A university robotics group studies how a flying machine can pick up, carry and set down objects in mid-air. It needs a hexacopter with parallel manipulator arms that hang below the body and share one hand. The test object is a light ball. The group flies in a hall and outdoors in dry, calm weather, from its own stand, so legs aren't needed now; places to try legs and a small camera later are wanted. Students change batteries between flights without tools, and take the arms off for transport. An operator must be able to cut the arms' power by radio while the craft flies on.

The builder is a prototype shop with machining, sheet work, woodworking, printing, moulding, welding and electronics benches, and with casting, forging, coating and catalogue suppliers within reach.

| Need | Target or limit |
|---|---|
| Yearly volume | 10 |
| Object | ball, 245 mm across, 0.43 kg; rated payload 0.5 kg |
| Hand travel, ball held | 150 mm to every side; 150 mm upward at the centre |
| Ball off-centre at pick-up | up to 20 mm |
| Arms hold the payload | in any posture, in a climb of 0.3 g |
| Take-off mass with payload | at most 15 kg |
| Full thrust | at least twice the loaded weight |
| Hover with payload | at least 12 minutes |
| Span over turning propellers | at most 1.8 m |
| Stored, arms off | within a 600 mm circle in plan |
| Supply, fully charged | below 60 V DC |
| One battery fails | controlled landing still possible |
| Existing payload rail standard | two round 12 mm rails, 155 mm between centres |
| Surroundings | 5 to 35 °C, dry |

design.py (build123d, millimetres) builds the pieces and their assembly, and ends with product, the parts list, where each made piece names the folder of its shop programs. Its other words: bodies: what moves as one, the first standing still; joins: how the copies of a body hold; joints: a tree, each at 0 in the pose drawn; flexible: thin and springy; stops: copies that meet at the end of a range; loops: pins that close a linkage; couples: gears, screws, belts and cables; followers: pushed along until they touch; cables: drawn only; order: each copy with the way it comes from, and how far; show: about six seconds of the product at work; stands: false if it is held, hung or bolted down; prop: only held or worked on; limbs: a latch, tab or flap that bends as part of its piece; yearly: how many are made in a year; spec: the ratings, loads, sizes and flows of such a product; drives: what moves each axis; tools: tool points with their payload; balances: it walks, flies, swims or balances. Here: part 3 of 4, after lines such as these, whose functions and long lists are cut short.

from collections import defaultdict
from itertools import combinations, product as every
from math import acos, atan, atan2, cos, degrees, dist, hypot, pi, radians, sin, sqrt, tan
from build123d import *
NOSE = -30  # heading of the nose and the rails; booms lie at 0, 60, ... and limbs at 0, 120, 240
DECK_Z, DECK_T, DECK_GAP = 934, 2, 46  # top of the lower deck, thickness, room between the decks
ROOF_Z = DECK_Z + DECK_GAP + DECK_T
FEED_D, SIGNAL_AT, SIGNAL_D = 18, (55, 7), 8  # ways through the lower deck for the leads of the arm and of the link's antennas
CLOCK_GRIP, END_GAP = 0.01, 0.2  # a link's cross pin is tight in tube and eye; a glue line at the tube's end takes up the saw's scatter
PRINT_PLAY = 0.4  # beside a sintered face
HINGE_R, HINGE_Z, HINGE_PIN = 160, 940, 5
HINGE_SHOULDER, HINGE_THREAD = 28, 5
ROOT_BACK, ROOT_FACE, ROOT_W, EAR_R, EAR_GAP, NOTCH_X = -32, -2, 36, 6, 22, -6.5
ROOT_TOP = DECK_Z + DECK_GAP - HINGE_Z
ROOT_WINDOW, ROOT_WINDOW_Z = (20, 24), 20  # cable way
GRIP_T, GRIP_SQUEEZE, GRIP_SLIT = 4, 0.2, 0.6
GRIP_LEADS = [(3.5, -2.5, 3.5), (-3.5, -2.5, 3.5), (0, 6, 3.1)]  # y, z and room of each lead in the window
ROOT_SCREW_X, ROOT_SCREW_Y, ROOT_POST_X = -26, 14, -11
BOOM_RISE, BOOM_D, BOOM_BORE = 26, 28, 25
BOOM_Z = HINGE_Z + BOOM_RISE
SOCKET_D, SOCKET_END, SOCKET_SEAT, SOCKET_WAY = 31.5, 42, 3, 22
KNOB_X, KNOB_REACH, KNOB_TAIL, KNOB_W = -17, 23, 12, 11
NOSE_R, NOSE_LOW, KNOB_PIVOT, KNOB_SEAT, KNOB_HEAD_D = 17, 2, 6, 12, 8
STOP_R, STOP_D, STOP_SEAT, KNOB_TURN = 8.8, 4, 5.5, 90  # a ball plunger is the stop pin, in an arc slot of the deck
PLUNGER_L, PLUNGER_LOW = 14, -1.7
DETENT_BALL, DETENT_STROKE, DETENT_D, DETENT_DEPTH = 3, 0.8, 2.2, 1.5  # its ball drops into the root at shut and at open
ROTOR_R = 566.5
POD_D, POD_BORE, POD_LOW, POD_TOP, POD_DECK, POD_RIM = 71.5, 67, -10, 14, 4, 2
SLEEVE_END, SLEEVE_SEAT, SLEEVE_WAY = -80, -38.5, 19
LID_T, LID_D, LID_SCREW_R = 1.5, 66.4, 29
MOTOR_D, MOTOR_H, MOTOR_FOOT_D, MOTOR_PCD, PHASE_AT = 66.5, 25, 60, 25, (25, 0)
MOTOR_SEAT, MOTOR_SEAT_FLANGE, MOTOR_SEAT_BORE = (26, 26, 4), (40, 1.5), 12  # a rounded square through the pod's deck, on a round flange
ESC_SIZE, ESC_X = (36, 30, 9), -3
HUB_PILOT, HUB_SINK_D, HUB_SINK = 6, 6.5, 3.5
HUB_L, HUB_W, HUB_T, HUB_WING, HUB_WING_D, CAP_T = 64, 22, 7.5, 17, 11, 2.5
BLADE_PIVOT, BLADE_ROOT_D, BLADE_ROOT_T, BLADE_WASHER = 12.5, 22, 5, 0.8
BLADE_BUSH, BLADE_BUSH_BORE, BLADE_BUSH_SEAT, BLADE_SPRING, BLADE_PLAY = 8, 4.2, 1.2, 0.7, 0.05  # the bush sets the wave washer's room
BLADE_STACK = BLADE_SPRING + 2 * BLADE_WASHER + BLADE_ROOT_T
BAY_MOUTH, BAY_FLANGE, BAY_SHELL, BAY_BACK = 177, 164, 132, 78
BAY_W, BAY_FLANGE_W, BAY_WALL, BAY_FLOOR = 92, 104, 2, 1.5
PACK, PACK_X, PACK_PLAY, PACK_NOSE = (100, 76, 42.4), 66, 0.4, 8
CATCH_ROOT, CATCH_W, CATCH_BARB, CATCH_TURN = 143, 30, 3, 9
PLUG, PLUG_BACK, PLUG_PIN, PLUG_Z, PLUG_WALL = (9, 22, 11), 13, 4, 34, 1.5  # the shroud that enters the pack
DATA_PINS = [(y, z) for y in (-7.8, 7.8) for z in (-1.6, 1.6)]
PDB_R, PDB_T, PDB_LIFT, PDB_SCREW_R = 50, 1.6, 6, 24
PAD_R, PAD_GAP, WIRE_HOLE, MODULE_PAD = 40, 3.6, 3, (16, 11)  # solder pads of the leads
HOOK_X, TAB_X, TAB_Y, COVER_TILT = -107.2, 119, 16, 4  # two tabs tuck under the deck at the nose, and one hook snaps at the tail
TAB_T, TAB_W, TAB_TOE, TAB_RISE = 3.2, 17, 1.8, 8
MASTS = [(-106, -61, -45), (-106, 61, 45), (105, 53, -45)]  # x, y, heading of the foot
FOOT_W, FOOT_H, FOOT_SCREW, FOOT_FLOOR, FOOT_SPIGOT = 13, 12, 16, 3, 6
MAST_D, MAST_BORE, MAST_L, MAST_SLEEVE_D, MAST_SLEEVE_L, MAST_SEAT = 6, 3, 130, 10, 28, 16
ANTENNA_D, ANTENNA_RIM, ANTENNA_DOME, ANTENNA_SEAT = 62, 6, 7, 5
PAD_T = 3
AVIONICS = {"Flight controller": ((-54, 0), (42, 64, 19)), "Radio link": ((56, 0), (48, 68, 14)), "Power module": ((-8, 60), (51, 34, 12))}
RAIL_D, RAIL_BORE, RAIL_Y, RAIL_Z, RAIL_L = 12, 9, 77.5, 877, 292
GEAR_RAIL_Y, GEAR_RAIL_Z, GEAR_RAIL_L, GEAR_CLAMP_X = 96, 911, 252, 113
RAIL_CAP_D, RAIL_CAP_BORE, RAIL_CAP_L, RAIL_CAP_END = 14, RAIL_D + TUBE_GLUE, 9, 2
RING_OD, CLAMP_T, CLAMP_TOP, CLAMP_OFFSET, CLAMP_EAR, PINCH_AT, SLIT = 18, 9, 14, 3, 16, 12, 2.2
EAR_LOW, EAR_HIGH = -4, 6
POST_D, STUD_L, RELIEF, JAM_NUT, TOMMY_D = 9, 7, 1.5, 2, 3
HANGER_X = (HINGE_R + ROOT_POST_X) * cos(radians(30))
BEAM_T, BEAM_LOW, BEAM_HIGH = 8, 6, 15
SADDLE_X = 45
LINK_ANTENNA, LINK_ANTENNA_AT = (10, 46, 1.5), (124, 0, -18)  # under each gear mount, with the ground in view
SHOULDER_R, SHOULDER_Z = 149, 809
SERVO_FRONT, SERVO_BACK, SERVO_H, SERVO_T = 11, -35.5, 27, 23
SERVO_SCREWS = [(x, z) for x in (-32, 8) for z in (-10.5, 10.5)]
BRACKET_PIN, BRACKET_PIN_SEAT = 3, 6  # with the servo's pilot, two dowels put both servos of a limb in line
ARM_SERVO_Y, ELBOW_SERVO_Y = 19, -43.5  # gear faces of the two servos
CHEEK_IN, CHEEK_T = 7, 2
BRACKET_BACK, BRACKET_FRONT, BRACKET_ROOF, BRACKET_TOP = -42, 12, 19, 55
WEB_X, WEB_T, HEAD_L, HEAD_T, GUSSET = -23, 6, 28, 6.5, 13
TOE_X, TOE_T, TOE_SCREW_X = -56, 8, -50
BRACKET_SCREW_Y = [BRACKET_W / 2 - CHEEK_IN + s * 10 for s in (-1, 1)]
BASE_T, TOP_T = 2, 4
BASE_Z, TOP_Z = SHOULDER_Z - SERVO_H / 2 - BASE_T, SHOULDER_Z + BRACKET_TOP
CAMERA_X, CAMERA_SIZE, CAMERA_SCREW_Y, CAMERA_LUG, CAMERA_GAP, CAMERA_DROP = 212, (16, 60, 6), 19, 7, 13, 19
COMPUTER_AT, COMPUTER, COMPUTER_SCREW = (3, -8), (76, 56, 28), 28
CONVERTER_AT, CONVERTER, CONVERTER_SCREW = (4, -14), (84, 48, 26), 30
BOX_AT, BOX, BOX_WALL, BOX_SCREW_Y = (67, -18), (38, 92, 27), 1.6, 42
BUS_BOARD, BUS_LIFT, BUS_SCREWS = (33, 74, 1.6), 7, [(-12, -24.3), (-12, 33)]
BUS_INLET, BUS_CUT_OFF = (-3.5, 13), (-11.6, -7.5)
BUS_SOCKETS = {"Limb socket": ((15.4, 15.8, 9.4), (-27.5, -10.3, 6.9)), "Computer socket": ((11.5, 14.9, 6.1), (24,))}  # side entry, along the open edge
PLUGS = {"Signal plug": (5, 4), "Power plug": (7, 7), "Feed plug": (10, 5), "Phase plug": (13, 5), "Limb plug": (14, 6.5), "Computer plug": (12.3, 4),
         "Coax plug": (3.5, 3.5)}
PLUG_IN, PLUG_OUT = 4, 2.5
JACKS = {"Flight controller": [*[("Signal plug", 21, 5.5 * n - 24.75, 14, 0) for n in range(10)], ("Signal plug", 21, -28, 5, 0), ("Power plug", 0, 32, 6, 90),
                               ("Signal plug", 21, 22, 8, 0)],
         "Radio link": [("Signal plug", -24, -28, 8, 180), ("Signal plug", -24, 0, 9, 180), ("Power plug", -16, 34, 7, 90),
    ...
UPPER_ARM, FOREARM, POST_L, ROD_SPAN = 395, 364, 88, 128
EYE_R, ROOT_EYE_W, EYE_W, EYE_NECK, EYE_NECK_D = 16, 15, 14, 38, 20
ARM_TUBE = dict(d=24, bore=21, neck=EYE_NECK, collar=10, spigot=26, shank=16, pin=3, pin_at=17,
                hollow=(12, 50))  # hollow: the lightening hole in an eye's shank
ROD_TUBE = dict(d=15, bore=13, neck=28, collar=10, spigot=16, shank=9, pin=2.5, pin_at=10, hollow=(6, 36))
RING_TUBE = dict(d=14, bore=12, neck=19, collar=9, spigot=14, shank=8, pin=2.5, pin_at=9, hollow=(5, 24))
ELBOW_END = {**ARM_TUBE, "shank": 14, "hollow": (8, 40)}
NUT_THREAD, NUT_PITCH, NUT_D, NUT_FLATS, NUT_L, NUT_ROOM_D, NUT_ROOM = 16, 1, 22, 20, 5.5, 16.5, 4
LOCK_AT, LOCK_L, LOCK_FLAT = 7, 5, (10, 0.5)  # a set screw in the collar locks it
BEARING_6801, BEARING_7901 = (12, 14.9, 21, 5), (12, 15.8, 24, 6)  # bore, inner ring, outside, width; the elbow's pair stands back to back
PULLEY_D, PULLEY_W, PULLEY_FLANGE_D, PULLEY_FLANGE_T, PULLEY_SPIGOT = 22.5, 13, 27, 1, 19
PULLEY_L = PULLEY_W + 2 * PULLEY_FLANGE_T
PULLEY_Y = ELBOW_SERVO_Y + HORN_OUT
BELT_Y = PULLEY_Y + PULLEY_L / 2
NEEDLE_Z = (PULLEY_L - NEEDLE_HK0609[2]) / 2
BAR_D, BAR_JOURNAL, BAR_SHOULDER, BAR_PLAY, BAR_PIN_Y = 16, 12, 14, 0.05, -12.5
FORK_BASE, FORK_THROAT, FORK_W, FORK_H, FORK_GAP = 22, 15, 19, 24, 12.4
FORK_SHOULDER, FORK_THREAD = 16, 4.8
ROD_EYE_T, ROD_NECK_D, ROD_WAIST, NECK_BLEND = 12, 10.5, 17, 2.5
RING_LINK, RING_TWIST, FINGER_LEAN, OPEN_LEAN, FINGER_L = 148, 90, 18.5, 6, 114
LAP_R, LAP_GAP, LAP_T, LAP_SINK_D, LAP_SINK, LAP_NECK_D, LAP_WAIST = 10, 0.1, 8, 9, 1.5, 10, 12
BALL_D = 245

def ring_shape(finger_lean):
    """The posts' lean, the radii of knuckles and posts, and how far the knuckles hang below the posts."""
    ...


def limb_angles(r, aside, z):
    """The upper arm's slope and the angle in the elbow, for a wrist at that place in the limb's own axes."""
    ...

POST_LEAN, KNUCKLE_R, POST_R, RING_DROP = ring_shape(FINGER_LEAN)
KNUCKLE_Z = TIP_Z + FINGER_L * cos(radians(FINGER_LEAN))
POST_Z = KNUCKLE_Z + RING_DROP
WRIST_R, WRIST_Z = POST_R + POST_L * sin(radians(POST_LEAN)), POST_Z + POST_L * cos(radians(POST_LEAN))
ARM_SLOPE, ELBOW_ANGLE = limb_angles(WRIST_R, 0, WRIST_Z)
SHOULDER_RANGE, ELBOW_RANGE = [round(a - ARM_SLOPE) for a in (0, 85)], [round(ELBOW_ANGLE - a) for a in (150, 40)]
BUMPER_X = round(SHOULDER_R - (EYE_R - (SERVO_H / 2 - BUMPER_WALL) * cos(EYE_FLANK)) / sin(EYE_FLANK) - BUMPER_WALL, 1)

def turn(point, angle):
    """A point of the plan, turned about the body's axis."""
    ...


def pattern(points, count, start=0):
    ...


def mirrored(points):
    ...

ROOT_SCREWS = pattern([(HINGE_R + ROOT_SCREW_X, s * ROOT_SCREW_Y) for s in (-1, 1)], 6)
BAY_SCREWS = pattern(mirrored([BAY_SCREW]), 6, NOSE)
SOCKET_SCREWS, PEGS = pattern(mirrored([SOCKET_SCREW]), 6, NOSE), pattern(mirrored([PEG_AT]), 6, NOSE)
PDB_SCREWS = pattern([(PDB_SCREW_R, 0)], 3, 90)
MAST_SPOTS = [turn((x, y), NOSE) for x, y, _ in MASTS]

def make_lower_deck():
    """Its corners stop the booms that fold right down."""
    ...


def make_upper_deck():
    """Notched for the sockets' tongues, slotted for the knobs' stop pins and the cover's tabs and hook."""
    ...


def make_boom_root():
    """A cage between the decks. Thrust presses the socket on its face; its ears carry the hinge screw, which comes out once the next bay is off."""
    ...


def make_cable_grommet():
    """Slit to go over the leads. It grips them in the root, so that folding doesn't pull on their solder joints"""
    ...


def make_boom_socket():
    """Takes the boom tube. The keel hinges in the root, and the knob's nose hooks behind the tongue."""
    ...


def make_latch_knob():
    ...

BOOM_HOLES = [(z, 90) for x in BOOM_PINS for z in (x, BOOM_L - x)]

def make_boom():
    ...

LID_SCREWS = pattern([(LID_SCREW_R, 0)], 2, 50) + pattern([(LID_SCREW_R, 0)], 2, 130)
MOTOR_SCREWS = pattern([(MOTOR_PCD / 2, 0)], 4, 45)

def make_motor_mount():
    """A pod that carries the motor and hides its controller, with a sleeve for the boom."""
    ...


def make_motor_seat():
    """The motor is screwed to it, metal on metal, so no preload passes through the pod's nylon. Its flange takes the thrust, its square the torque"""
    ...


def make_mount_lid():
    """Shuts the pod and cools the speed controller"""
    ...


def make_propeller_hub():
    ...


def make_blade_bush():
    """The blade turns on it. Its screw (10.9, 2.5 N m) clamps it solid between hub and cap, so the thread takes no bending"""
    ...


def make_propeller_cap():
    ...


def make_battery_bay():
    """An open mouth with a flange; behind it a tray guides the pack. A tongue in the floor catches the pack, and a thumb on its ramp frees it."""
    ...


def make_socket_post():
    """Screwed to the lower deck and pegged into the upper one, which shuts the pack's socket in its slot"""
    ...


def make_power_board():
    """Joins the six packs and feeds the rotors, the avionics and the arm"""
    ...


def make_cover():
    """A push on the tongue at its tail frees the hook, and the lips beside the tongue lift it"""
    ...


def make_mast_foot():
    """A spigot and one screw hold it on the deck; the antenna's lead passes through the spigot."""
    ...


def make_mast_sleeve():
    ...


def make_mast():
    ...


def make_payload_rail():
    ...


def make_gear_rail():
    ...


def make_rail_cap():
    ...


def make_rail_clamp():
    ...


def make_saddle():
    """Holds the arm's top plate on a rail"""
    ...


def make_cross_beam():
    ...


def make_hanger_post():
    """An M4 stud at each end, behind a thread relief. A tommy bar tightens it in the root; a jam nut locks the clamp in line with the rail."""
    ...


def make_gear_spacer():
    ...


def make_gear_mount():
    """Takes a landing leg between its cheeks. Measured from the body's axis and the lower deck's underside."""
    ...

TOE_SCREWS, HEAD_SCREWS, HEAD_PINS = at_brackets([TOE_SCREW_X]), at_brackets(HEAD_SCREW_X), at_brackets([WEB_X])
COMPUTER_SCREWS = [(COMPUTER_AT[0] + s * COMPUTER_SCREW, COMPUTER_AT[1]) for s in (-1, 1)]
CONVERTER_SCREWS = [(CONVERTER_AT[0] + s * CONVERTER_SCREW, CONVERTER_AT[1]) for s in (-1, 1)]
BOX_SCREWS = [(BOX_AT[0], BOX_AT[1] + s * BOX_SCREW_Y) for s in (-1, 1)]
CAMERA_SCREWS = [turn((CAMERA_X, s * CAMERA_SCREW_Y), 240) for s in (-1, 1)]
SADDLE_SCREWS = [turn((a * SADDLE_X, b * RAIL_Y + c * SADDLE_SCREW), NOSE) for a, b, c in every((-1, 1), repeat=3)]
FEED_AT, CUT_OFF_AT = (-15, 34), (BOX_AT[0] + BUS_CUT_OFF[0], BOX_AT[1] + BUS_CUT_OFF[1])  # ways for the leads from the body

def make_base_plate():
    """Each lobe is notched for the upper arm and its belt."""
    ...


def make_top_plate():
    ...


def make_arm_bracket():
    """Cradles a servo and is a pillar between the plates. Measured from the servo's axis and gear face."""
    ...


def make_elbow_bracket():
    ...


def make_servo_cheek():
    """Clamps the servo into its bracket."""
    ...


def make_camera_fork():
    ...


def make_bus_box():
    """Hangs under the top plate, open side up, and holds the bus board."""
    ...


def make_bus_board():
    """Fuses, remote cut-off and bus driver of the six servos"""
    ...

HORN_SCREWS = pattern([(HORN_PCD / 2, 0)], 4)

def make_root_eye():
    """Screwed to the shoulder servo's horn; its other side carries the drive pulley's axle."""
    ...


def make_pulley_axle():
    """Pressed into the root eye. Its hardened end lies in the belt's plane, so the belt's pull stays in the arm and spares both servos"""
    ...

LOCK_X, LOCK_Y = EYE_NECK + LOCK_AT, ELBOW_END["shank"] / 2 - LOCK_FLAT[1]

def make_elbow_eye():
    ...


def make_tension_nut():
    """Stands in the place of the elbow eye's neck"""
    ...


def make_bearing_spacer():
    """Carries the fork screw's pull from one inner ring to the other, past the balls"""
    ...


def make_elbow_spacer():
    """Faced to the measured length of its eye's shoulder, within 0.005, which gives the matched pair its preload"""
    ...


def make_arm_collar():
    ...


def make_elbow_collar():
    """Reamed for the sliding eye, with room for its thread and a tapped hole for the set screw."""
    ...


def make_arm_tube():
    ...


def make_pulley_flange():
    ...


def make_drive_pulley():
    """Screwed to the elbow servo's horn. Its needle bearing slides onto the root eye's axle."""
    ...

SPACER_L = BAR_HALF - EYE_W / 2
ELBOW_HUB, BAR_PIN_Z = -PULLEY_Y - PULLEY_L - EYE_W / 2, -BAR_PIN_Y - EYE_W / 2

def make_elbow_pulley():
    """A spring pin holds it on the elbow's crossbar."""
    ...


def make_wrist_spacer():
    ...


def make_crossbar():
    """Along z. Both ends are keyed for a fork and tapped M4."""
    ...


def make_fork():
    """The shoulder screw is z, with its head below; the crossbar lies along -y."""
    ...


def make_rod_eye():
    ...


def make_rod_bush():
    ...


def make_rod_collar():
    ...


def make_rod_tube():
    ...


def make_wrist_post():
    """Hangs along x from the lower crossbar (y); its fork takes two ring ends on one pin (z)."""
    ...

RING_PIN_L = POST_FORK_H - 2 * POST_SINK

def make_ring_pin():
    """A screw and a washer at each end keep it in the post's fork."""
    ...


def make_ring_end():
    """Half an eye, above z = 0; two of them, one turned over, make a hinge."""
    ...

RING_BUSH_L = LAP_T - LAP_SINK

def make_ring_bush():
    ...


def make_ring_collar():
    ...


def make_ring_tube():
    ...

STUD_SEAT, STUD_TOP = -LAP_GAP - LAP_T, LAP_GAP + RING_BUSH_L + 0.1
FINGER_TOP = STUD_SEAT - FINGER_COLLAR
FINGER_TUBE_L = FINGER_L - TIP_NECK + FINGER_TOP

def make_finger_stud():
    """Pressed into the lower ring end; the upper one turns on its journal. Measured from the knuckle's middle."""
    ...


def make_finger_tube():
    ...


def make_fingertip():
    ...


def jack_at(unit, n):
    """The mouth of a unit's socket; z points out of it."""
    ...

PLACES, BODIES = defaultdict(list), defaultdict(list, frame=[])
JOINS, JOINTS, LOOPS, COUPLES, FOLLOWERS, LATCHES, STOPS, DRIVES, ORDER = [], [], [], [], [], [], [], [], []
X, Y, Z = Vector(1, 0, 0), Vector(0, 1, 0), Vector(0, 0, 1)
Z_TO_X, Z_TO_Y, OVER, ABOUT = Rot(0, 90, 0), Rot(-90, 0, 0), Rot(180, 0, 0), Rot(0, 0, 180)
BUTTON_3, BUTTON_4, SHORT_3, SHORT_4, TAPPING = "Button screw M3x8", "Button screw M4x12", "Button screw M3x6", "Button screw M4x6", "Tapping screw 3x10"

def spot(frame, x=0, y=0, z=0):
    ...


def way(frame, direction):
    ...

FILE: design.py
def copy(piece, frame, body):
    PLACES[piece].append(frame)
    BODIES[body].append(f"{piece}-{len(PLACES[piece])}")
    return BODIES[body][-1]


def put(steps, piece, frame, body="frame", come=Z, travel=20, **joined):
    """One copy, which comes in along its own axis. joined: glue=, press= ... and the copies it is joined to."""
    name = copy(piece, frame, body)
    steps.append({"put": [name], "from": way(frame, come), "travel": travel})
    JOINS.extend([name, other, how] for how, others in joined.items() for other in ([others] if isinstance(others, str) else others))
    return name


def put_all(steps, piece, frames, body="frame", travel=15):
    """Screws that go in side by side."""
    steps.append({"put": [copy(piece, f, body) for f in frames], "from": way(frames[0], Z), "travel": travel})
    return steps[-1]["put"]


def put_unit(steps, parts, frame, come=Z, travel=20):
    """The fixed and the moving part of a bought unit, as (piece, body)."""
    steps.append({"put": [copy(piece, frame, body) for piece, body in parts], "from": way(frame, come), "travel": travel})
    return steps[-1]["put"]


def put_group(steps, name, inner, frame, come, travel):
    steps.extend([{"group": name, "steps": inner}, {"put": ["@" + name], "from": way(frame, come), "travel": travel}])


def plug_in(steps, unit, only=None, body="frame"):
    """Plugs into the sockets of the unit that went in last."""
    for n in only or range(len(JACKS[unit])):
        put(steps, JACKS[unit][n][0], PLACES[unit][-1] * jack_at(unit, n), body, travel=PLUG_IN + 7, press=f"{unit}-{len(PLACES[unit])}")


def hinge(name, on, moves, frame, axis, **more):
    JOINTS.append({"name": name, "type": "hinge", "on": on, "moves": moves, "at": spot(frame), "axis": way(frame, axis), **more})


def from_above(spots, z, frame=Location()):
    return [frame * Pos(x, y, z) for x, y in spots]


def from_below(spots, z, frame=Location()):
    return [frame * Pos(x, y, z) * OVER for x, y in spots]


BOOMS = [Rot(0, 0, 60 * k) for k in range(6)]
BAYS = [Rot(0, 0, NOSE + 60 * k) * Pos(0, 0, DECK_Z) for k in range(6)]
LIMBS = [Rot(0, 0, 120 * k) for k in range(3)]
AHEAD = Rot(0, 0, NOSE)
HINGES = [b * Pos(HINGE_R, 0, HINGE_Z) for b in BOOMS]
PODS = [b * Pos(ROTOR_R, 0, BOOM_Z) for b in BOOMS]
UNDER = DECK_Z - DECK_T
BLADE_FOLD = 99
FOLD, FOLD_OVER_LIMB = 90, 55  # a boom over a limb comes to rest on the arm's top plate; with the arm off it too folds 90


def lay_boom(k):
    body, rotor, at, pod, steps = f"boom {k + 1}", f"rotor {k + 1}", HINGES[k], PODS[k], []
    mount = put(steps, "Motor mount", pod, body)
    put(steps, "Motor seat", pod * Pos(0, 0, POD_TOP - POD_DECK), body, -Z, 30, glue=mount)
    stator, bell = put_unit(steps, [("Motor stator", body), ("Motor bell", rotor)], pod * Pos(0, 0, POD_TOP))
    put_all(steps, "Cap screw M3x12", from_below(MOTOR_SCREWS, POD_TOP - POD_DECK - MOTOR_SEAT_FLANGE[1], pod), body, 35)
    boom = put(steps, "Boom", at * Pos(SOCKET_SEAT, 0, BOOM_RISE) * Z_TO_X, body, -Z, 50, glue=mount)
    socket = put(steps, "Boom socket", at, body, -X, 50, glue=boom)
    for z, _ in BOOM_HOLES:
        put(steps, "Dowel 3x30", at * Pos(SOCKET_SEAT + z, -15, BOOM_RISE) * Z_TO_Y, body, travel=35, glue=boom)
    root = put(steps, "Boom root", at, come=-X)
    put(steps, "Latch post", at * Pos(KNOB_X, 0, ROOT_TOP + DECK_T + KNOB_SEAT), travel=12, press=root)
    put(steps, "Hinge screw", at * Z_TO_Y * OVER * Pos(0, 0, HINGE_SHOULDER + HINGE_THREAD - ROOT_W / 2), travel=40)
    put_group(ORDER, body, steps, at, Z, 30)
    hinge(f"fold {k + 1}", "frame", body, at, Y, range=[0, FOLD if k % 2 else FOLD_OVER_LIMB], after={f"latch {k + 1}": KNOB_TURN},
          holds_by=[f"Latch knob-{k + 1}", socket])
    hinge(rotor, body, rotor, pod, Z if k % 2 else -Z)
    DRIVES.append({"joint": rotor, "by": [stator, bell], "rated": 0.8, "peak": 1.5, "speed": 34600})


def lay_controller(k):
    """The leads are drawn through the boom with their plugs on; then the grommet goes over them and the lid shuts the pod."""
    body, pod, steps = f"boom {k + 1}", PODS[k], []
    put(ORDER, "Cable grommet", HINGES[k] * Location(Plane.YZ.offset(ROOT_BACK)) * Pos(0, ROOT_WINDOW_Z), come=-Z, travel=10, glue=f"Boom root-{k + 1}")
    lid = put(steps, "Mount lid", pod * Pos(0, 0, POD_LOW), body)
    put(steps, "Speed controller", pod * Pos(ESC_X, 0, POD_LOW + LID_T), body, glue=lid)
    plug_in(steps, "Speed controller", body=body)
    put_group(ORDER, f"lid {k + 1}", steps, pod, -Z, 25)
    put_all(ORDER, TAPPING, from_below(LID_SCREWS, POD_LOW, pod), body)

def lay_propeller(k):
    """Thrust presses a blade against the cap; the wave washer under it sets the friction of folding."""
    body, at = f"rotor {k + 1}", PODS[k] * Pos(0, 0, POD_TOP + MOTOR_H) * Rot(0, 0, 90)
    put(ORDER, "Propeller hub", at, body)
    put_all(ORDER, "Cap screw M3x8", from_above(mirrored([(0, HUB_WING)]), HUB_T - HUB_SINK, at), body)
    pivots = [at * Rot(0, 0, a) * Pos(BLADE_PIVOT, 0, HUB_T) for a in (0, 180)]
    for n, pivot in enumerate(pivots):
        name = f"blade {2 * k + n + 1}"
        put(ORDER, "Blade bush", pivot * Pos(0, 0, -BLADE_BUSH_SEAT), body)
        put(ORDER, "Blade spring", pivot, body)
        washer = put(ORDER, "Nylon washer", pivot * Pos(0, 0, BLADE_SPRING), body)
        blade = put(ORDER, "Left blade" if k % 2 else "Right blade", pivot * Pos(0, 0, BLADE_SPRING + BLADE_WASHER), name)
        put(ORDER, "Nylon washer", pivot * Pos(0, 0, BLADE_STACK - BLADE_WASHER), body)
        hinge(name, body, name, pivot, Z, range=[-BLADE_FOLD, BLADE_FOLD], holds_by=[washer, blade])
    put(ORDER, "Propeller cap", at * Pos(0, 0, HUB_T + BLADE_STACK), body)
    put_all(ORDER, "Pivot screw M4x16", [p * Pos(0, 0, BLADE_STACK + CAP_T) for p in pivots], body, 20)


def lay_knob(k):
    body, detent, at, steps = f"knob {k + 1}", f"detent {k + 1}", BOOMS[k] * Pos(HINGE_R + KNOB_X, 0, ROOF_Z), []
    washer, nose = put(ORDER, "Wave washer", at), at * Pos(-STOP_R, 0, PLUNGER_LOW)
    knob = put(steps, "Latch knob", at, body)
    pin, ball = put_unit(steps, [("Plunger", body), ("Plunger ball", detent)], nose, -Z)
    JOINS.append([pin, knob, "glue"])
    put_group(ORDER, body, steps, at, Z, 20)
    put(ORDER, SHORT_4, at * Pos(0, 0, KNOB_SEAT))
    hinge(f"latch {k + 1}", "frame", body, at, Z, range=[0, KNOB_TURN], holds_by=[washer, knob])
    JOINTS.append({"name": detent, "type": "slide", "on": body, "moves": detent, "at": spot(nose), "axis": way(nose, Z), "range": [0, DETENT_STROKE]})
    FOLLOWERS.append({"joint": detent, "between": [ball, f"Boom root-{k + 1}"], "toward": -1})
    STOPS.extend({"joint": f"latch {k + 1}", "at": end, "between": [pin, "Upper deck-1"]} for end in (0, KNOB_TURN))


def across_rail(x, s, y, z):
    """A profile's place on the rail of side s."""
    return AHEAD * Location(Plane((x, s * y, z), x_dir=(0, s, 0), z_dir=(s, 0, 0)))


def lay_clamp(at):
    return put(ORDER, "Rail clamp", at, come=-Y)


def lay_rail(piece, length, s, y, z, clamps, glued=()):
    at = AHEAD * Pos(-length / 2, s * y, z) * Z_TO_X
    rail = put(ORDER, piece, at, travel=length + 20, clamp=[name for name, _ in clamps], glue=glued)
    for _, screw in clamps:
        put(ORDER, "Cap screw M3x10", screw, travel=12)
    for end in (at * Pos(0, 0, -RAIL_CAP_END), at * Pos(0, 0, length + RAIL_CAP_END) * OVER):
        put(ORDER, "Rail cap", end, come=-Z, travel=12, glue=rail)


def lay_body():
    put(ORDER, "Feed grommet", Pos(0, 0, DECK_Z), press=put(ORDER, "Lower deck", Pos(0, 0, UNDER)))
    for k in range(6):
        lay_boom(k)
    put_all(ORDER, BUTTON_3, from_below(ROOT_SCREWS, UNDER))
    put_all(ORDER, "Standoff", from_above(PDB_SCREWS, DECK_Z))
    put(ORDER, "Power board", Pos(0, 0, DECK_Z + PDB_LIFT), travel=60)
    put_all(ORDER, "Board screw M3x16", from_below(PDB_SCREWS, UNDER), travel=20)
    put_all(ORDER, "Lock nut", from_above(PDB_SCREWS, DECK_Z + PDB_LIFT + PDB_T))
    for k in range(6):
        lay_controller(k)
    for at in BAYS:
        put(ORDER, "Socket post", at, travel=50)
        put(ORDER, "Pack socket", at * Pos(PACK_X, 0, PLUG_Z), travel=30)
        put(ORDER, "Battery bay", at, travel=70)
    put_all(ORDER, TAPPING, from_below(SOCKET_SCREWS + BAY_SCREWS, UNDER))
    for s in (-1, 1):
        clamps = []
        for x in (-GEAR_CLAMP_X, GEAR_CLAMP_X):
            top = AHEAD * Pos(x, s * (GEAR_RAIL_Y - CLAMP_OFFSET), DECK_Z)
            put(ORDER, "Gear spacer", top * Pos(0, 0, -DECK_T) * OVER)
            at = across_rail(x, s, GEAR_RAIL_Y, GEAR_RAIL_Z)
            clamps.append((lay_clamp(at), at * Pos(PINCH_AT, EAR_LOW) * Z_TO_Y * OVER))
            put(ORDER, "Button screw M4x16", top, travel=70)
        at = AHEAD * Rot(0, 0, 90 * s) * Pos(0, 0, UNDER)
        mount = put(ORDER, "Gear mount", at, come=-Z, travel=50)
        put(ORDER, "Cap screw M4x20", at * Pos(HINGE_R + ROOT_POST_X, 0, -10) * OVER, travel=25)
        put(ORDER, "Link antenna", at * Pos(*LINK_ANTENNA_AT) * OVER, glue=mount)
        lay_rail("Gear rail", GEAR_RAIL_L, s, GEAR_RAIL_Y, GEAR_RAIL_Z, clamps, mount)
    steps = []
    deck = put(steps, "Upper deck", Pos(0, 0, ROOF_Z - DECK_T))
    for x, y, heading in MASTS:
        at = AHEAD * Location((x, y, ROOF_Z), heading)
        foot = put(steps, "Mast foot", at)
        put(steps, "Lead sleeve", at * Pos(0, 0, -DECK_T), come=-Z, travel=10, press=foot)
        put(steps, "Button screw M4x10", at * Pos(FOOT_SCREW, 0, -DECK_T) * OVER)
        sleeve = put(steps, "Mast sleeve", at * Pos(0, 0, FOOT_FLOOR), glue=foot)
        mast = put(steps, "Mast", at * Pos(0, 0, FOOT_FLOOR + MAST_SEAT), glue=sleeve)
        put(steps, "Antenna", at * Pos(0, 0, FOOT_FLOOR + MAST_SEAT + MAST_L - ANTENNA_SEAT), glue=mast)
    put_group(ORDER, "upper deck", steps, Location(), Z, 40)
    put_all(ORDER, BUTTON_3, from_above(ROOT_SCREWS, ROOF_Z), travel=60)
    put_all(ORDER, TAPPING, from_above(BAY_SCREWS, ROOF_Z), travel=60)
    for k in range(6):
        lay_knob(k)
    for piece, ((x, y), _) in AVIONICS.items():
        at = AHEAD * Pos(x, y, ROOF_Z)
        if piece == "Flight controller":
            put(ORDER, piece, at * Pos(0, 0, PAD_T), glue=put(ORDER, "Damping pad", at, glue=deck))
        else:
            put(ORDER, piece, at, glue=deck)
        plug_in(ORDER, piece)
    at = AHEAD * Pos(0, 0, ROOF_Z)
    cover = put(ORDER, "Cover", at, snap=deck)
    ORDER[-1] = {"put": [cover], "turn": {"at": spot(at, TAB_X), "axis": way(at, Y), "angle": COVER_TILT},
                 "path": [way(at, -X * (TAB_TOE + PRINT_PLAY)), way(at, Z * 60)]}


def lay_end(steps, link, kind, piece, at, body, pin, tube_name, clock=Location()):
    """A collar, an eye with x toward the tube, and the pin through all three."""
    collar_at = at * Pos(link["neck"]) * Z_TO_X * clock
    collar_name = put(steps, f"{kind} collar", collar_at, body, -Z, link["spigot"] + 5, glue=tube_name)
    eye = put(steps, piece, at, body, -X, link["collar"] + link["spigot"] + 5, glue=collar_name)
    lay_pin(steps, link, pin, collar_at, body, [tube_name, eye])
    return eye


def lay_pin(steps, link, pin, collar_at, body, tight_in):
    length = float(pin.split("x")[1])
    put(steps, pin, collar_at * Pos(-length / 2, 0, link["collar"] + link["pin_at"]) * Z_TO_X, body, travel=length + 5, press=tight_in)


def lay_tube(steps, link, kind, at, body, clock=Location()):
    return put(steps, f"{kind} tube", at * Pos(link["neck"] + link["collar"] + END_GAP) * Z_TO_X * clock, body)


def lay_link(steps, link, kind, piece, ends, body, pin):
    tube_name = lay_tube(steps, link, kind, ends[0], body)
    return [lay_end(steps, link, kind, piece, at, body, pin, tube_name) for at in ends]


def lay_upper_arm(steps, at, body):
    """The root eye is bonded and carries the pulley's axle; the elbow eye slides, with its nut against the collar."""
    clock, far, eye_steps = Rot(0, 0, 90), at * Pos(UPPER_ARM) * ABOUT, []
    tube_name = lay_tube(steps, ARM_TUBE, "Arm", at, body, clock)
    root = lay_end(steps, ARM_TUBE, "Arm", "Root eye", at, body, "Dowel 3x24", tube_name, clock)
    put(steps, "Pulley axle", at * Z_TO_Y * OVER * Pos(0, 0, ROOT_EYE_W / 2), body, press=root)
    collar_at = far * Pos(EYE_NECK) * Z_TO_X * clock
    put(steps, "Elbow collar", collar_at, body, -Z, ELBOW_END["spigot"] + 5, glue=tube_name)
    eye = put(eye_steps, "Elbow eye", far, body)
    put(eye_steps, "Tension nut", collar_at * Pos(0, 0, -NUT_L), body, travel=50)
    put_group(steps, f"eye of {body}", eye_steps, far, -X, 45)
    lay_pin(steps, ELBOW_END, "Dowel 3x24", collar_at, body, tube_name)
    return root, eye


def lay_servo(steps, bracket, servo, at, hand, body, fed):
    """hand: 1 for the servo on the +y side, -1 for the other."""
    cradle = put(steps, bracket, at)
    for y in BRACKET_SCREW_Y:
        put(steps, "Dowel 3x10", at * Pos(WEB_X, hand * y, BRACKET_TOP - BRACKET_PIN_SEAT), travel=12, press=cradle)
    at = at if hand > 0 else at * OVER
    unit = put_unit(steps, [(f"{servo} case", "frame"), (f"{servo} horn", body)], at, Y, 45)
    cheek = at * Pos(0, SERVO_T) * Z_TO_Y
    put(steps, "Servo cheek", cheek)
    put_all(steps, "Tapping screw 2.2x32", from_above(SERVO_SCREWS, CHEEK_T, cheek), travel=35)
    plug_in(steps, f"{servo} case", None if fed else [0])
    return unit


def lay_pulley(steps, kind, at, start, body):
    """A toothed drum with a flange bonded on each side."""
    pulley = put(steps, f"{kind} pulley", at, body)
    put(steps, f"{kind} flange", at * Pos(0, 0, start), body, -Z, glue=pulley)
    put(steps, f"{kind} flange", at * Pos(0, 0, start + PULLEY_L - PULLEY_FLANGE_T), body, glue=pulley)
    return pulley


def lay_crossbar(steps, at, body, carrier, eye, pulley):
    """Two bearings in an eye, with a spacer between them; the crossbar through them, and a fork on each end."""
    kind, spacer, bearing = ("Elbow", "Elbow spacer", BEARING_7901) if pulley else ("Crossbar", "Bearing spacer", BEARING_6801)
    axis, rings, seat = at * Z_TO_Y, [], Pos(0, 0, EYE_W / 2 - bearing[3])
    for end in (axis, axis * OVER):
        if rings:
            put(steps, spacer, axis * seat * OVER, body)
        rings.append(put_unit(steps, [(f"{kind} bearing outer", carrier), (f"{kind} bearing inner", body)], end * seat))
        JOINS.append([rings[-1][0], eye, "press" if pulley else "glue"])
    bar = put(steps, "Crossbar", axis, body, travel=70, press=[inner for _, inner in rings])
    hub = axis * Pos(0, 0, -EYE_W / 2) * OVER
    if pulley:
        wheel_steps = []
        wheel = lay_pulley(wheel_steps, "Elbow", hub, ELBOW_HUB, body)
        put_group(steps, f"pulley of {body}", wheel_steps, hub, Z, 50)
        put(steps, "Spring pin", hub * Pos(-BAR_D / 2, 0, BAR_PIN_Z) * Z_TO_X, body, -Z, press=[bar, wheel])
    else:
        wheel = put(steps, "Wrist spacer", hub * Pos(0, 0, SPACER_L) * OVER, body, -Z, 50)
    for end in (at, at * ABOUT):
        put(steps, "Fork", end * Pos(0, ROD_SPAN / 2), body, Y, 15)
        put(steps, BUTTON_4, end * Pos(0, ROD_SPAN / 2 - FORK_THROAT) * Z_TO_Y, body, travel=40)
    return wheel


SHOULDERS = [limb * Pos(SHOULDER_R, 0, SHOULDER_Z) for limb in LIMBS]
ARMS = [s * Rot(0, ARM_SLOPE, 0) for s in SHOULDERS]
ELBOWS = [a * Pos(UPPER_ARM) * Rot(0, 180 - ELBOW_ANGLE, 0) for a in ARMS]
WRISTS = [e * Pos(FOREARM) for e in ELBOWS]
POSTS = [limb * Pos(WRIST_R, 0, WRIST_Z) * Rot(0, 90 + POST_LEAN, 0) for limb in LIMBS]
KNUCKLES = [limb * Rot(0, 0, 60) * Pos(KNUCKLE_R, 0, KNUCKLE_Z) * Rot(0, FINGER_LEAN, 0) for limb in LIMBS]
FED = (1, 1, 0)  # which servo of each limb takes the lead from the bus board: 0 the shoulder's, 1 the elbow's
ELBOW_SERVO, SHOULDER_SERVO = {"rated": 2.7, "peak": 8, "speed": 250}, {"rated": 8, "peak": 12, "speed": 83}  # one motor, geared 600:1 and 1800:1; the shoulder's driver stops at 12 N m


def lay_shoulder(arm_steps, k):
    n, at, arm, steps, link_steps, servo_steps, pulley_steps = k + 1, SHOULDERS[k], ARMS[k], [], [], [], []
    upper, drum = f"upper arm {n}", f"pulley {n}"
    arm_servo = lay_servo(steps, "Arm bracket", "Shoulder servo", at * Pos(0, ARM_SERVO_Y), 1, upper, FED[k] == 0)
    PLACES["Shoulder servo horn"][-1] = arm * Pos(0, ARM_SERVO_Y)
    root, eye = lay_upper_arm(link_steps, arm, upper)
    wheel = lay_crossbar(link_steps, ELBOWS[k], f"elbow bar {n}", upper, eye, True)
    put_group(steps, upper, link_steps, arm, -Y, 20)
    put_all(steps, "Cap screw M2.5x20", from_above(HORN_SCREWS, ROOT_EYE_W / 2, arm * Z_TO_Y * OVER), upper, 25)
    elbow_servo = lay_servo(servo_steps, "Elbow bracket", "Servo", at * Pos(0, ELBOW_SERVO_Y), -1, drum, FED[k] == 1)
    face = at * Pos(0, PULLEY_Y) * Z_TO_Y
    pulley = lay_pulley(pulley_steps, "Drive", face, 0, drum)
    put(pulley_steps, "Needle bearing", face * Pos(0, 0, NEEDLE_Z), drum, press=pulley)
    put_group(servo_steps, drum, pulley_steps, face, Z, 20)
    put_all(servo_steps, "Cap screw M2.5x20", from_above(HORN_SCREWS, PULLEY_L, face), drum, 40)
    put_group(steps, f"elbow servo {n}", servo_steps, at, -Y, 30)
    belt = copy("Belt", arm * Pos(0, BELT_Y), upper)
    steps.append({"put": [belt], "in_place": "wound"})
    put(steps, "Set screw M4x5", arm * Pos(UPPER_ARM - LOCK_X, LOCK_Y + LOCK_L) * Z_TO_Y, upper, travel=10)
    put_group(arm_steps, f"shoulder {n}", steps, at, -Z, 40)
    hinge(f"shoulder {n}", "frame", upper, at, Y, range=SHOULDER_RANGE)
    hinge(f"elbow {n}", upper, f"elbow bar {n}", ELBOWS[k], Y, range=ELBOW_RANGE)
    hinge(drum, upper, drum, at, Y)
    STOPS.append({"joint": f"shoulder {n}", "at": SHOULDER_RANGE[1], "between": [root, f"Bumper-{n}"]})
    COUPLES.append({"follows": drum, "drive": f"elbow {n}", "between": [pulley, wheel], "belt": belt})
    DRIVES.extend([{"joint": f"shoulder {n}", "by": arm_servo, **SHOULDER_SERVO}, {"joint": f"elbow {n}", "by": elbow_servo, "with": f"shoulder {n}", **ELBOW_SERVO}])


def lay_forearm(arm_steps, k):
    n, steps, pins, head = k + 1, [], [], OVER * Pos(0, 0, FORK_SHOULDER + FORK_THREAD - FORK_H / 2)
    for s, name in ((1, f"rod {n}a"), (-1, f"rod {n}b")):
        ends, rod_steps = (ELBOWS[k] * Pos(0, s * ROD_SPAN / 2), WRISTS[k] * Pos(0, s * ROD_SPAN / 2) * ABOUT), []
        for eye, at in zip(lay_link(rod_steps, ROD_TUBE, "Rod", "Rod eye", ends, name, "Dowel 2.5x16"), ends):
            put(rod_steps, "Rod bush", at * Pos(0, 0, -ROD_EYE_T / 2), name, press=eye)
        put_group(arm_steps, name, rod_steps, ELBOWS[k], Y * s, 30)
        put(arm_steps, "Fork screw", ends[0] * head, f"elbow bar {n}", travel=30)
        hinge(name, f"elbow bar {n}", name, ends[0], Z)
        pins.append(ends[1])
    post = put(steps, "Wrist post", POSTS[k], f"post {n}")
    lay_crossbar(steps, WRISTS[k], f"wrist bar {n}", f"post {n}", post, False)
    put_group(arm_steps, f"wrist {n}", steps, WRISTS[k], X, 25)
    put_all(arm_steps, "Fork screw", [at * head for at in pins], f"wrist bar {n}", 30)
    hinge(f"lower pivot {n}", f"rod {n}a", f"wrist bar {n}", pins[0], Z)
    LOOPS.append({"between": [f"rod {n}b", f"wrist bar {n}"], "at": spot(pins[1]), "axis": way(pins[1], Z)})
    hinge(f"wrist {n}", f"wrist bar {n}", f"post {n}", WRISTS[k], Y)


def lay_ring(steps):
    """The links that run anticlockwise from a post lie on top at their knuckle; the others swing up under them and carry the fingers."""
    lower = {}
    for s in (1, -1):
        for k in range(3):
            j, pin = (k if s > 0 else (k - 1) % 3), POSTS[k] * Pos(POST_L)
            body, link_steps, run = f"link {k + 1}{'a' if s > 0 else 'b'}", [], KNUCKLES[j].position - pin.position
            ends = [Location(Plane(f.position, x_dir=run * r, z_dir=Vector(way(f, Z)) * s)) for f, r in ((pin, 1), (KNUCKLES[j], -1))]
            eyes = lay_link(link_steps, RING_TUBE, "Ring", "Ring end", ends, body, "Dowel 2.5x14")
            for eye, at in list(zip(eyes, ends))[:2 if s > 0 else 1]:
                put(link_steps, "Ring bush", at * Pos(0, 0, LAP_GAP), body, press=eye)
            put_group(steps, body, link_steps, ends[0], X, 25)
            if s < 0:
                swing = ends[0] * Rot(0, 0, -25)
                steps[-1].update({"turn": {"at": spot(pin), "axis": way(ends[0], Z), "angle": -25}, "from": way(swing, X)})
                lower[j] = (body, eyes[1])
            hinge(body, f"post {k + 1}", body, pin, Z)
    for k in range(3):
        at, body = POSTS[k] * Pos(POST_L), f"post {k + 1}"
        put(steps, "Ring pin", at * Pos(0, 0, -RING_PIN_L / 2), body, travel=30)
        for end in (at, at * OVER):
            put(steps, "Washer M3", end * Pos(0, 0, RING_PIN_L / 2), body, travel=10)
            put(steps, SHORT_3, end * Pos(0, 0, RING_PIN_L / 2 + 0.5), body, travel=10)
    for k, at in enumerate(KNUCKLES):
        (body, eye), finger = lower[k], []
        stud = put(finger, "Finger stud", at, body, press=eye)
        shaft = put(finger, "Finger tube", at * Pos(0, 0, FINGER_TOP - FINGER_TUBE_L), body, -Z, 25, glue=stud)
        put(finger, "Fingertip", at * Pos(0, 0, -FINGER_L), body, -Z, glue=shaft)
        put_group(steps, f"finger {k + 1}", finger, at, -Z, 25)
        put(steps, "Washer M3", at * Pos(0, 0, STUD_TOP), body)
        put(steps, SHORT_3, at * Pos(0, 0, STUD_TOP + 0.5), body)
        LOOPS.extend({"between": [f"link {k + 1}a", body], "at": spot(at, z=z), "axis": way(at, Z)} for z in (LAP_GAP + 0.5, RING_BUSH_L - 0.5))


def lay_rails():
    clamps = {-1: [], 1: []}
    for s, side_clamps in clamps.items():
        for x in (-HANGER_X, HANGER_X):
            foot = AHEAD * Pos(x, s * (RAIL_Y - CLAMP_OFFSET), RAIL_Z + CLAMP_TOP)
            put(ORDER, "Hanger post", foot * Pos(0, 0, JAM_NUT + RELIEF), come=-Z)
            put(ORDER, "Jam nut", foot, come=-Z)
            at = across_rail(x, s, RAIL_Y, RAIL_Z)
            side_clamps.append((lay_clamp(at), at * Pos(PINCH_AT, EAR_LOW) * Z_TO_Y * OVER))
    beams = [put(ORDER, "Cross beam", across_rail(s * (HANGER_X - (CLAMP_T + BEAM_T) / 2), 1, 0, RAIL_Z), come=-Y, travel=40) for s in (-1, 1)]
    for s, side_clamps in clamps.items():
        for x in (-SADDLE_X, SADDLE_X):
            at = across_rail(x, s, RAIL_Y, RAIL_Z)
            side_clamps.append((put(ORDER, "Saddle", at, come=-Y, travel=40), at * Pos(-EAR_LOW, PINCH_AT) * Z_TO_X))
        lay_rail("Payload rail", RAIL_L, s, RAIL_Y, RAIL_Z, side_clamps, beams)


def lay_arm():
    steps, box_steps, base_steps, top = [], [], [], TOP_Z + TOP_T
    put(steps, "Top plate", Pos(0, 0, TOP_Z))
    put(steps, "Converter", Pos(*CONVERTER_AT, TOP_Z) * OVER)
    put_all(steps, BUTTON_3, from_above(CONVERTER_SCREWS, top))
    plug_in(steps, "Converter")
    box = Pos(*BOX_AT, TOP_Z - BOX[2])
    put(box_steps, "Bus box", box)
    board_steps = []
    board = put(board_steps, "Bus board", box * Pos(0, 0, BUS_LIFT))
    for unit, (_, ys) in BUS_SOCKETS.items():
        for y in ys:
            put(board_steps, unit, box * Pos(BUS_BOARD[0] / 2, y, BUS_LIFT + BUS_BOARD[2]), solder=board)
            plug_in(board_steps, unit)
    put_group(box_steps, "bus board", board_steps, box, Z, 30)
    put_all(box_steps, "Tapping screw 3x8", from_above(BUS_SCREWS, BUS_LIFT + BUS_BOARD[2], box), travel=30)
    put_group(steps, "bus box", box_steps, box, -Z, 30)
    put(steps, "Camera fork", LIMBS[2] * Pos(CAMERA_X, 0, TOP_Z), come=-Z)
    for k in range(3):
        lay_shoulder(steps, k)
    put_all(steps, TAPPING, from_above(HEAD_SCREWS + BOX_SCREWS + CAMERA_SCREWS, top))
    put_group(ORDER, "arm", steps, Location(), -Z, 100)
    put_all(ORDER, BUTTON_3, from_below(SADDLE_SCREWS, TOP_Z), travel=120)
    plate = put(base_steps, "Base plate", Pos(0, 0, BASE_Z))
    for limb in LIMBS:
        put(base_steps, "Bumper", limb * Pos(BUMPER_X, 0, BASE_Z), come=X, travel=12, glue=plate)
    put(base_steps, "Computer", Pos(*COMPUTER_AT, BASE_Z + BASE_T))
    plug_in(base_steps, "Computer")
    put_all(base_steps, BUTTON_3, from_below(COMPUTER_SCREWS, BASE_Z))
    put_group(ORDER, "base", base_steps, Location(), -Z, 400)
    put_all(ORDER, TAPPING, from_below(TOE_SCREWS, BASE_Z))
    for k in range(3):
        lay_forearm(ORDER, k)
    lay_ring(ORDER)


def lay_pack(k):
    at, bay, half = BAYS[k], f"Battery bay-{k + 1}", CATCH_W / 2 + 0.2
    put(ORDER, "Pack", at * Pos(PACK_X, 0, BAY_FLOOR), come=X, travel=130, snap=bay)
    LATCHES.append({"name": f"catch {k + 1}", "of": bay, "box": [[CATCH_ROOT, -half, -0.1], [BAY_MOUTH + 0.1, half, BAY_FLOOR + CATCH_BARB + 0.1]],
                    "at": spot(at, CATCH_ROOT, 0, BAY_FLOOR / 2), "axis": way(at, Y), "range": [0, CATCH_TURN]})


def hand_at(x, y, lift, finger_lean=FINGER_LEAN):
    """The four axes that put the ring's posts there; the other two elbows follow."""
    lean, _, post, _ = ring_shape(finger_lean)
    r, z, axes = post + POST_L * sin(radians(lean)), POST_Z + lift + POST_L * cos(radians(lean)), {}
    for k in (2, 1, 0):
        along, aside = turn((x, y), -120 * k)
        slope, elbow = limb_angles(r + along, aside, z)
        axes.update({f"shoulder {k + 1}": round(slope - ARM_SLOPE, 3), "elbow 1": round(ELBOW_ANGLE - elbow, 3)})
    return axes


lay_body()
lay_rails()
lay_arm()
for index in range(6):
    lay_propeller(index)
    lay_pack(index)
BALL = Pos(0, 0, BALL_D / 2)
ORDER.append({"put": [copy("Football", BALL * Rot(103, -18, 13), "ball")], "from": [0, 0, -1], "travel": 200})
JOINTS.append({"name": "ball", "type": "slide", "on": "post 3", "moves": "ball", "at": spot(BALL), "axis": [0, 0, -1], "range": [0, 200],
               "loose": True, "after": hand_at(0, 0, 0, OPEN_LEAN)})


# ---- Electrics
# 44.4 V bus, 135 A peak: six packs (22.2 V, 4.5 Ah, 60 A, 90 A for 10 s) -> floating sockets -> 14 AWG pairs -> power board, which puts
#   neighbours in series and the three pairs in parallel: 45 A a pair, or 68 A if one drops out.
#   The packs are the main switch. Each has its own switch and is dead until one pack's button wakes all six over the data line; they then
#   compare voltages, stay off if these differ by 0.5 V, and charge the bus's capacitors softly. The button, or the pilot's kill switch by way
#   of the flight controller, turns them off again, and each cuts a short circuit by itself.
#   The data line, isolated in each pack, runs from socket to socket and tells the flight controller each cell's voltage and temperature.
#   Rotor motors, 21 A peak each: power board -> 14 AWG pair through the boom -> XT30 plug -> 40 A speed controller -> MR30 plug -> motor.
#   Each controller takes its throttle and its disarm by a signal lead from the flight controller.
# 9 V, 3 A: power board, 3 A 58 V blade fuse -> lead with XT30 plug -> power module -> flight controller and radio link.
#   The three GNSS antennas draw 5 V from the flight controller by the leads in their masts; the radio link reaches it by a serial lead,
#   and has its own two antennas under the gear mounts, on coaxial leads.
# 12 V, 30 A: power board, 15 A 58 V blade fuse -> 16 AWG pair -> XT30 plug, where the arm comes off -> converter -> 12 AWG pair -> bus board.
#   Servos, 4.4 A stalled each, with their drivers and encoders inside: bus board, a 10 A fuse and a cut-off switch a limb -> one four-core lead
#   (12 V, ground, RS-485) a limb -> elbow servo or shoulder servo -> a link lead to its neighbour.
#   The cut-off is held on by the radio link's stop channel, so the pilot's stop button takes the servos' power away, and the limbs can sink
#   onto their bumpers. If the radio signal is lost the channel keeps its state, and the arm its load.
#   Computer, 1 A: bus board, a 2 A fuse ahead of the cut-off -> one five-core lead (12 V, ground, RX, DIR, TX) with five-pole plugs;
#   its serial port works at 3.3 V, as the board's bus driver does; a serial lead joins it to the flight controller.
CABLES = []
PLUS, MINUS, LEAD = "red rubber", "black rubber", "dark grey rubber"
PDB_TOP, BUS_TOP = DECK_Z + PDB_LIFT + PDB_T, TOP_Z - BOX[2] + BUS_LIFT + BUS_BOARD[2]
COIL_START, COIL_R, COIL_PITCH, COIL_TURNS = 50, 8, 60, 3
WORLD = Location()


def via(frame, point, direction, body="frame"):
    return [body, spot(frame, *point), way(frame, Vector(direction).normalized())]


def cable(d, finish, *points, cores=1):
    CABLES.append({"d": d, "finish": finish, "cores": cores, "through": list(points)})


def lead(d, *points, cores=4):
    """A sheathed lead with supply and signal cores."""
    cable(d, LEAD, *points, cores=cores)


def along_boom(k, way_in, lane):
    """From between the packs, through the grommet and the hinge, to the speed controller. A loose coil in the boom pays out as it folds."""
    boom, body, (y, z, _) = BOOMS[k], f"boom {k + 1}", GRIP_LEADS[way_in]
    start, coil = (0, -120, 120)[way_in], []
    straight = [via(HINGES[k], (x, y, BOOM_RISE + z - 2), X, body) for x in (SOCKET_SEAT + 5, COIL_START + COIL_PITCH * (COIL_TURNS + 0.5))]
    for n in range(4 * COIL_TURNS + 1):
        cy, cz = turn((COIL_R, 0), start + 90 * n)
        coil.append(via(HINGES[k], (COIL_START + COIL_PITCH * n / 4, cy, BOOM_RISE + cz), (COIL_PITCH / 2 / pi, -cz, cy), body))
    return [via(boom, (68, 0, lane), X), via(boom, (84, 0, lane), X), *[via(HINGES[k], (ROOT_BACK + x, y, ROOT_WINDOW_Z + z), X) for x in (0, GRIP_T)],
            straight[0], *coil, straight[1], via(PODS[k], (SLEEVE_SEAT - 12, y, z - 2), X, body)]


def at_plug(unit, n, s, number=0, further=0, aside=0, body="frame"):
    """A lead leaves (s = 1) or enters (s = -1) a unit's plug."""
    return via(PLACES[unit][number] * jack_at(unit, n), (aside, 0, PLUG_OUT + further), Z * s, body)


def at_socket(k, y, s):
    """A lead leaves (s = 1) or enters (s = -1) the back of a pack's socket."""
    return via(BAYS[k % 6], (PACK_X - PLUG_BACK, y, PLUG_Z), -X * s)


def from_controller(n):
    """Out of the flight controller and down through the upper deck."""
    return [at_plug("Flight controller", n, 1), via(AHEAD, (-12, 0.6 * JACKS["Flight controller"][n][2], ROOF_Z - 2), -Z)]


def from_bus(unit, number, low):
    """Out of a socket at the bus board's edge, and down to that height in a half turn."""
    start = at_plug(unit, 0, 1, number)
    x, y, z = start[1]
    return [start, via(WORLD, (x + (z - low) / 2, y, (z + low) / 2), -Z), via(WORLD, (x, y, low), -X)]

def wire_body():
    data_y = DATA_PINS[-1][0]
    for k, jack in enumerate((6, 8, 7, 3, 1, 4)):
        body = f"boom {k + 1}"
        for s, finish in ((1, PLUS), (-1, MINUS)):
            cable(3.5, finish, at_socket(k, s * PAD_GAP, 1), via(BAYS[k], (PAD_R, s * PAD_GAP, PDB_TOP - DECK_Z), -Z))
            cable(3.5, finish, via(BOOMS[k], (PAD_R, s * PAD_GAP, PDB_TOP), Z), *along_boom(k, int(s < 0), 959 + s * 2.5),
                  at_plug("Speed controller", 0, -1, k, aside=-s * PLUGS["Feed plug"][0] / 4, body=body))
        lead(2, *from_controller(jack), via(BOOMS[k], (44, 0, 969), X), *along_boom(k, 2, 968), at_plug("Speed controller", 1, -1, k, body=body))
        for y in (-4, 0, 4):
            cable(2.4, MINUS, at_plug("Speed controller", 2, 1, k, aside=y, body=body),
                  *[via(PODS[k], (PHASE_AT[0] + 1, y, z), Z, body) for z in (4.5, POD_TOP)])
        if k != 2:
            lead(2, at_socket(k, data_y, 1), via(BOOMS[k], (42, 0, 965), Y), at_socket(k + 1, -data_y, -1))
    lead(2, at_plug("Flight controller", 12, 1), via(AHEAD, (-16, 10, ROOF_Z - 2), -Z), at_socket(2, data_y, -1))
    for s, jack, antenna in zip((-1, 1), (3, 4), PLACES["Link antenna"]):
        gear, (x, y) = AHEAD * Rot(0, 0, 90 * s) * Pos(0, 0, UNDER), SIGNAL_AT
        lead(1.8, at_plug("Radio link", jack, 1), via(AHEAD, (14, s * 14, ROOF_Z - 2), -Z), via(gear, (36, -2, 30), (1, 0.4, -0.3)), via(gear, (x, y, 13), -Z),
             via(gear, (x, y, 0), -Z), via(gear, (GEAR_RAIL_Y, y, -36), X), via(antenna, (0, -y, LINK_ANTENNA[2]), -Z), cores=2)
    for (x, y), k, jack in zip(MAST_SPOTS, (3, 2, 0), (2, 9, 5)):
        lead(2, *from_controller(jack), via(BOOMS[k], (44, 0, 972), X), via(BOOMS[k], (84, 0, 972), X), via(WORLD, (x, y, ROOF_Z - 2), Z),
              via(WORLD, (x, y, ROOF_Z + FOOT_FLOOR + MAST_SEAT + MAST_L), Z))
    roof = AHEAD * Pos(0, 0, ROOF_Z)
    lead(3, via(WORLD, (*MODULE_PAD, PDB_TOP), Z), via(roof, (2, 15, -3), Z), at_plug("Power module", 0, -1), cores=2)
    lead(2, at_plug("Power module", 1, 1), at_plug("Flight controller", 11, -1))
    lead(2, at_plug("Power module", 2, 1), at_plug("Radio link", 2, -1))
    lead(2, at_plug("Radio link", 0, 1), at_plug("Flight controller", 10, -1))
    sx, sy = SIGNAL_AT
    lead(2, at_plug("Radio link", 1, 1), via(roof, (14, 6, -2), -Z), via(WORLD, (36, 10, 965), (1, 0.3, -0.3)), via(WORLD, (sx, sy + 1.5, 945), -Z),
          via(WORLD, (sx, sy + 1.5, UNDER), -Z), via(WORLD, (*CUT_OFF_AT, TOP_Z + TOP_T), -Z), via(WORLD, (*CUT_OFF_AT, BUS_TOP), -Z))
    lead(2, *from_controller(0), via(WORLD, (25, 2, 962), (1, 0.3, 0)), via(WORLD, (sx, sy - 1.5, 945), -Z), via(WORLD, (sx, sy - 1.5, UNDER - 2), -Z),
          via(WORLD, (20, 26, 900), (-1, 0.3, -0.3)), via(WORLD, (FEED_AT[0], FEED_AT[1] + 5, TOP_Z + 6), -Z), via(WORLD, (FEED_AT[0], FEED_AT[1] + 5, 830), -Z),
          at_plug("Computer", 1, -1))


def wire_arm():
    for s, finish in ((1, PLUS), (-1, MINUS)):
        x = FEED_AT[0] + s * PLUGS["Feed plug"][0] / 4
        cable(3, finish, via(WORLD, (s * PAD_GAP, 0, DECK_Z + PDB_LIFT), -Z), via(WORLD, (s * PAD_GAP, 0, UNDER - 2), -Z),
              via(WORLD, (x, FEED_AT[1], TOP_Z + 4), -Z),
              via(WORLD, (x, *at_plug("Converter", 0, -1)[1][1:]), -Y))
        x, y = BOX_AT[0] + BUS_INLET[0], BOX_AT[1] + BUS_INLET[1] + s * PAD_GAP
        cable(4, finish, via(WORLD, (x, y, BUS_TOP), Z), via(WORLD, (CONVERTER_AT[0] + CONVERTER[0] / 2, y, TOP_Z - 5.5), -X))
    ways = ([*from_bus("Limb socket", 1, 826), via(WORLD, (71, -44, 818), (0, -1, -0.35))],
            [*from_bus("Limb socket", 2, 826), via(WORLD, (58, 20, 826), (-0.2, 1, 0))],
            [*from_bus("Limb socket", 0, 826), via(WORLD, (25, -56, 820), (-1, -0.4, -0.2))])
    for k, limb in enumerate(LIMBS):
        through = lambda servo, n, s: [at_plug(("Shoulder servo case", "Servo case")[servo], n, s, k, further) for further in (0, 5)][::s]
        lead(4, *ways[k], *through(FED[k], 1, -1))
        lead(3, *through(0, 0, 1), *[via(limb, (SHOULDER_R + TOE_X - 6, y, SHOULDER_Z), -Y) for y in (ARM_SERVO_Y - 12, ELBOW_SERVO_Y + 12)], *through(1, 0, -1))
    inlet = at_plug("Computer", 0, -1)
    lead(3, *from_bus("Computer socket", 0, inlet[1][2]), inlet, cores=5)


wire_body()
wire_arm()


LIFT, SWING, RELEASE, BEAT = 55, 165, 75, 0.14
ROUND = [(SWING * k / 5, 0) for k in range(5)] + pattern([(SWING, 0)], 24) + [(SWING * k / 5, 0) for k in range(5, 0, -1)]
CARRY = [(0, 0, LIFT * k / 3) for k in (1, 2)] + [(x, y, LIFT) for x, y in ROUND] + [(0, 0, LIFT * k / 3) for k in (3, 2, 1, 0)]
LET_GO = [(0, 0, RELEASE * k / 4, OPEN_LEAN) for k in (0, 0, 1, 2, 3, 4, 4, 3, 2, 1, 0)] + [(0, 0, 0)]
SHOW = [{"move": {**hand_at(*place), "ball": place[2] + 4 if len(place) > 3 else 0, **{f"rotor {k + 1}": 100 * (n + 1) for k in range(6)}},
         "seconds": BEAT, "steady": True}
        for n, place in enumerate(CARRY + LET_GO)]


def copies(piece, shape):
    return [place * shape for place in PLACES[piece]]


if __name__ == "__main__":
    assembly = Compound(children=[
        *copies("Lower deck", make_lower_deck()),  # Lower deck
        *copies("Upper deck", make_upper_deck()),  # Upper deck
        *copies("Boom root", make_boom_root()),  # Boom root
        *copies("Cable grommet", make_cable_grommet()),  # Cable grommet
        *copies("Boom socket", make_boom_socket()),  # Boom socket
        *copies("Latch knob", make_latch_knob()),  # Latch knob
        *copies("Boom", make_boom()),  # Boom
        *copies("Motor mount", make_motor_mount()),  # Motor mount
        *copies("Motor seat", make_motor_seat()),  # Motor seat
        *copies("Mount lid", make_mount_lid()),  # Mount lid
        *copies("Propeller hub", make_propeller_hub()),  # Propeller hub
        *copies("Blade bush", make_blade_bush()),  # Blade bush
        *copies("Propeller cap", make_propeller_cap()),  # Propeller cap
        *copies("Battery bay", make_battery_bay()),  # Battery bay
        *copies("Socket post", make_socket_post()),  # Socket post
        *copies("Power board", make_power_board()),  # Power board
        *copies("Cover", make_cover()),  # Cover
        *copies("Mast foot", make_mast_foot()),  # Mast foot
        *copies("Mast sleeve", make_mast_sleeve()),  # Mast sleeve
        *copies("Mast", make_mast()),  # Mast
        *copies("Payload rail", make_payload_rail()),  # Payload rail
        *copies("Gear rail", make_gear_rail()),  # Gear rail
        *copies("Rail cap", make_rail_cap()),  # Rail cap
        *copies("Rail clamp", make_rail_clamp()),  # Rail clamp
        *copies("Saddle", make_saddle()),  # Saddle
        *copies("Cross beam", make_cross_beam()),  # Cross beam
        *copies("Hanger post", make_hanger_post()),  # Hanger post
        *copies("Gear spacer", make_gear_spacer()),  # Gear spacer
        *copies("Gear mount", make_gear_mount()),  # Gear mount
        *copies("Base plate", make_base_plate()),  # Base plate
        *copies("Top plate", make_top_plate()),  # Top plate
        *copies("Arm bracket", make_arm_bracket()),  # Arm bracket
        *copies("Elbow bracket", make_elbow_bracket()),  # Elbow bracket
        *copies("Servo cheek", make_servo_cheek()),  # Servo cheek
        *copies("Camera fork", make_camera_fork()),  # Camera fork
        *copies("Bus box", make_bus_box()),  # Bus box
        *copies("Bus board", make_bus_board()),  # Bus board
        *copies("Root eye", make_root_eye()),  # Root eye
        *copies("Pulley axle", make_pulley_axle()),  # Pulley axle
        *copies("Elbow eye", make_elbow_eye()),  # Elbow eye
        *copies("Tension nut", make_tension_nut()),  # Tension nut
        *copies("Elbow spacer", make_elbow_spacer()),  # Elbow spacer
        *copies("Bearing spacer", make_bearing_spacer()),  # Bearing spacer
        *copies("Arm collar", make_arm_collar()),  # Arm collar
        *copies("Elbow collar", make_elbow_collar()),  # Elbow collar
        *copies("Arm tube", make_arm_tube()),  # Arm tube
        *copies("Drive pulley", make_drive_pulley()),  # Drive pulley
        *copies("Elbow pulley", make_elbow_pulley()),  # Elbow pulley
        *copies("Drive flange", make_pulley_flange()),  # Drive flange
        *copies("Elbow flange", make_pulley_flange()),  # Elbow flange
        *copies("Wrist spacer", make_wrist_spacer()),  # Wrist spacer
        *copies("Crossbar", make_crossbar()),  # Crossbar
        *copies("Fork", make_fork()),  # Fork
        *copies("Rod eye", make_rod_eye()),  # Rod eye
        *copies("Rod bush", make_rod_bush()),  # Rod bush
        *copies("Rod collar", make_rod_collar()),  # Rod collar
        *copies("Rod tube", make_rod_tube()),  # Rod tube
        *copies("Wrist post", make_wrist_post()),  # Wrist post
        *copies("Ring pin", make_ring_pin()),  # Ring pin
        *copies("Ring end", make_ring_end()),  # Ring end
        *copies("Ring bush", make_ring_bush()),  # Ring bush
        *copies("Ring collar", make_ring_collar()),  # Ring collar
        *copies("Ring tube", make_ring_tube()),  # Ring tube
        *copies("Finger stud", make_finger_stud()),  # Finger stud
        *copies("Finger tube", make_finger_tube()),  # Finger tube
        *copies("Fingertip", make_fingertip()),  # Fingertip
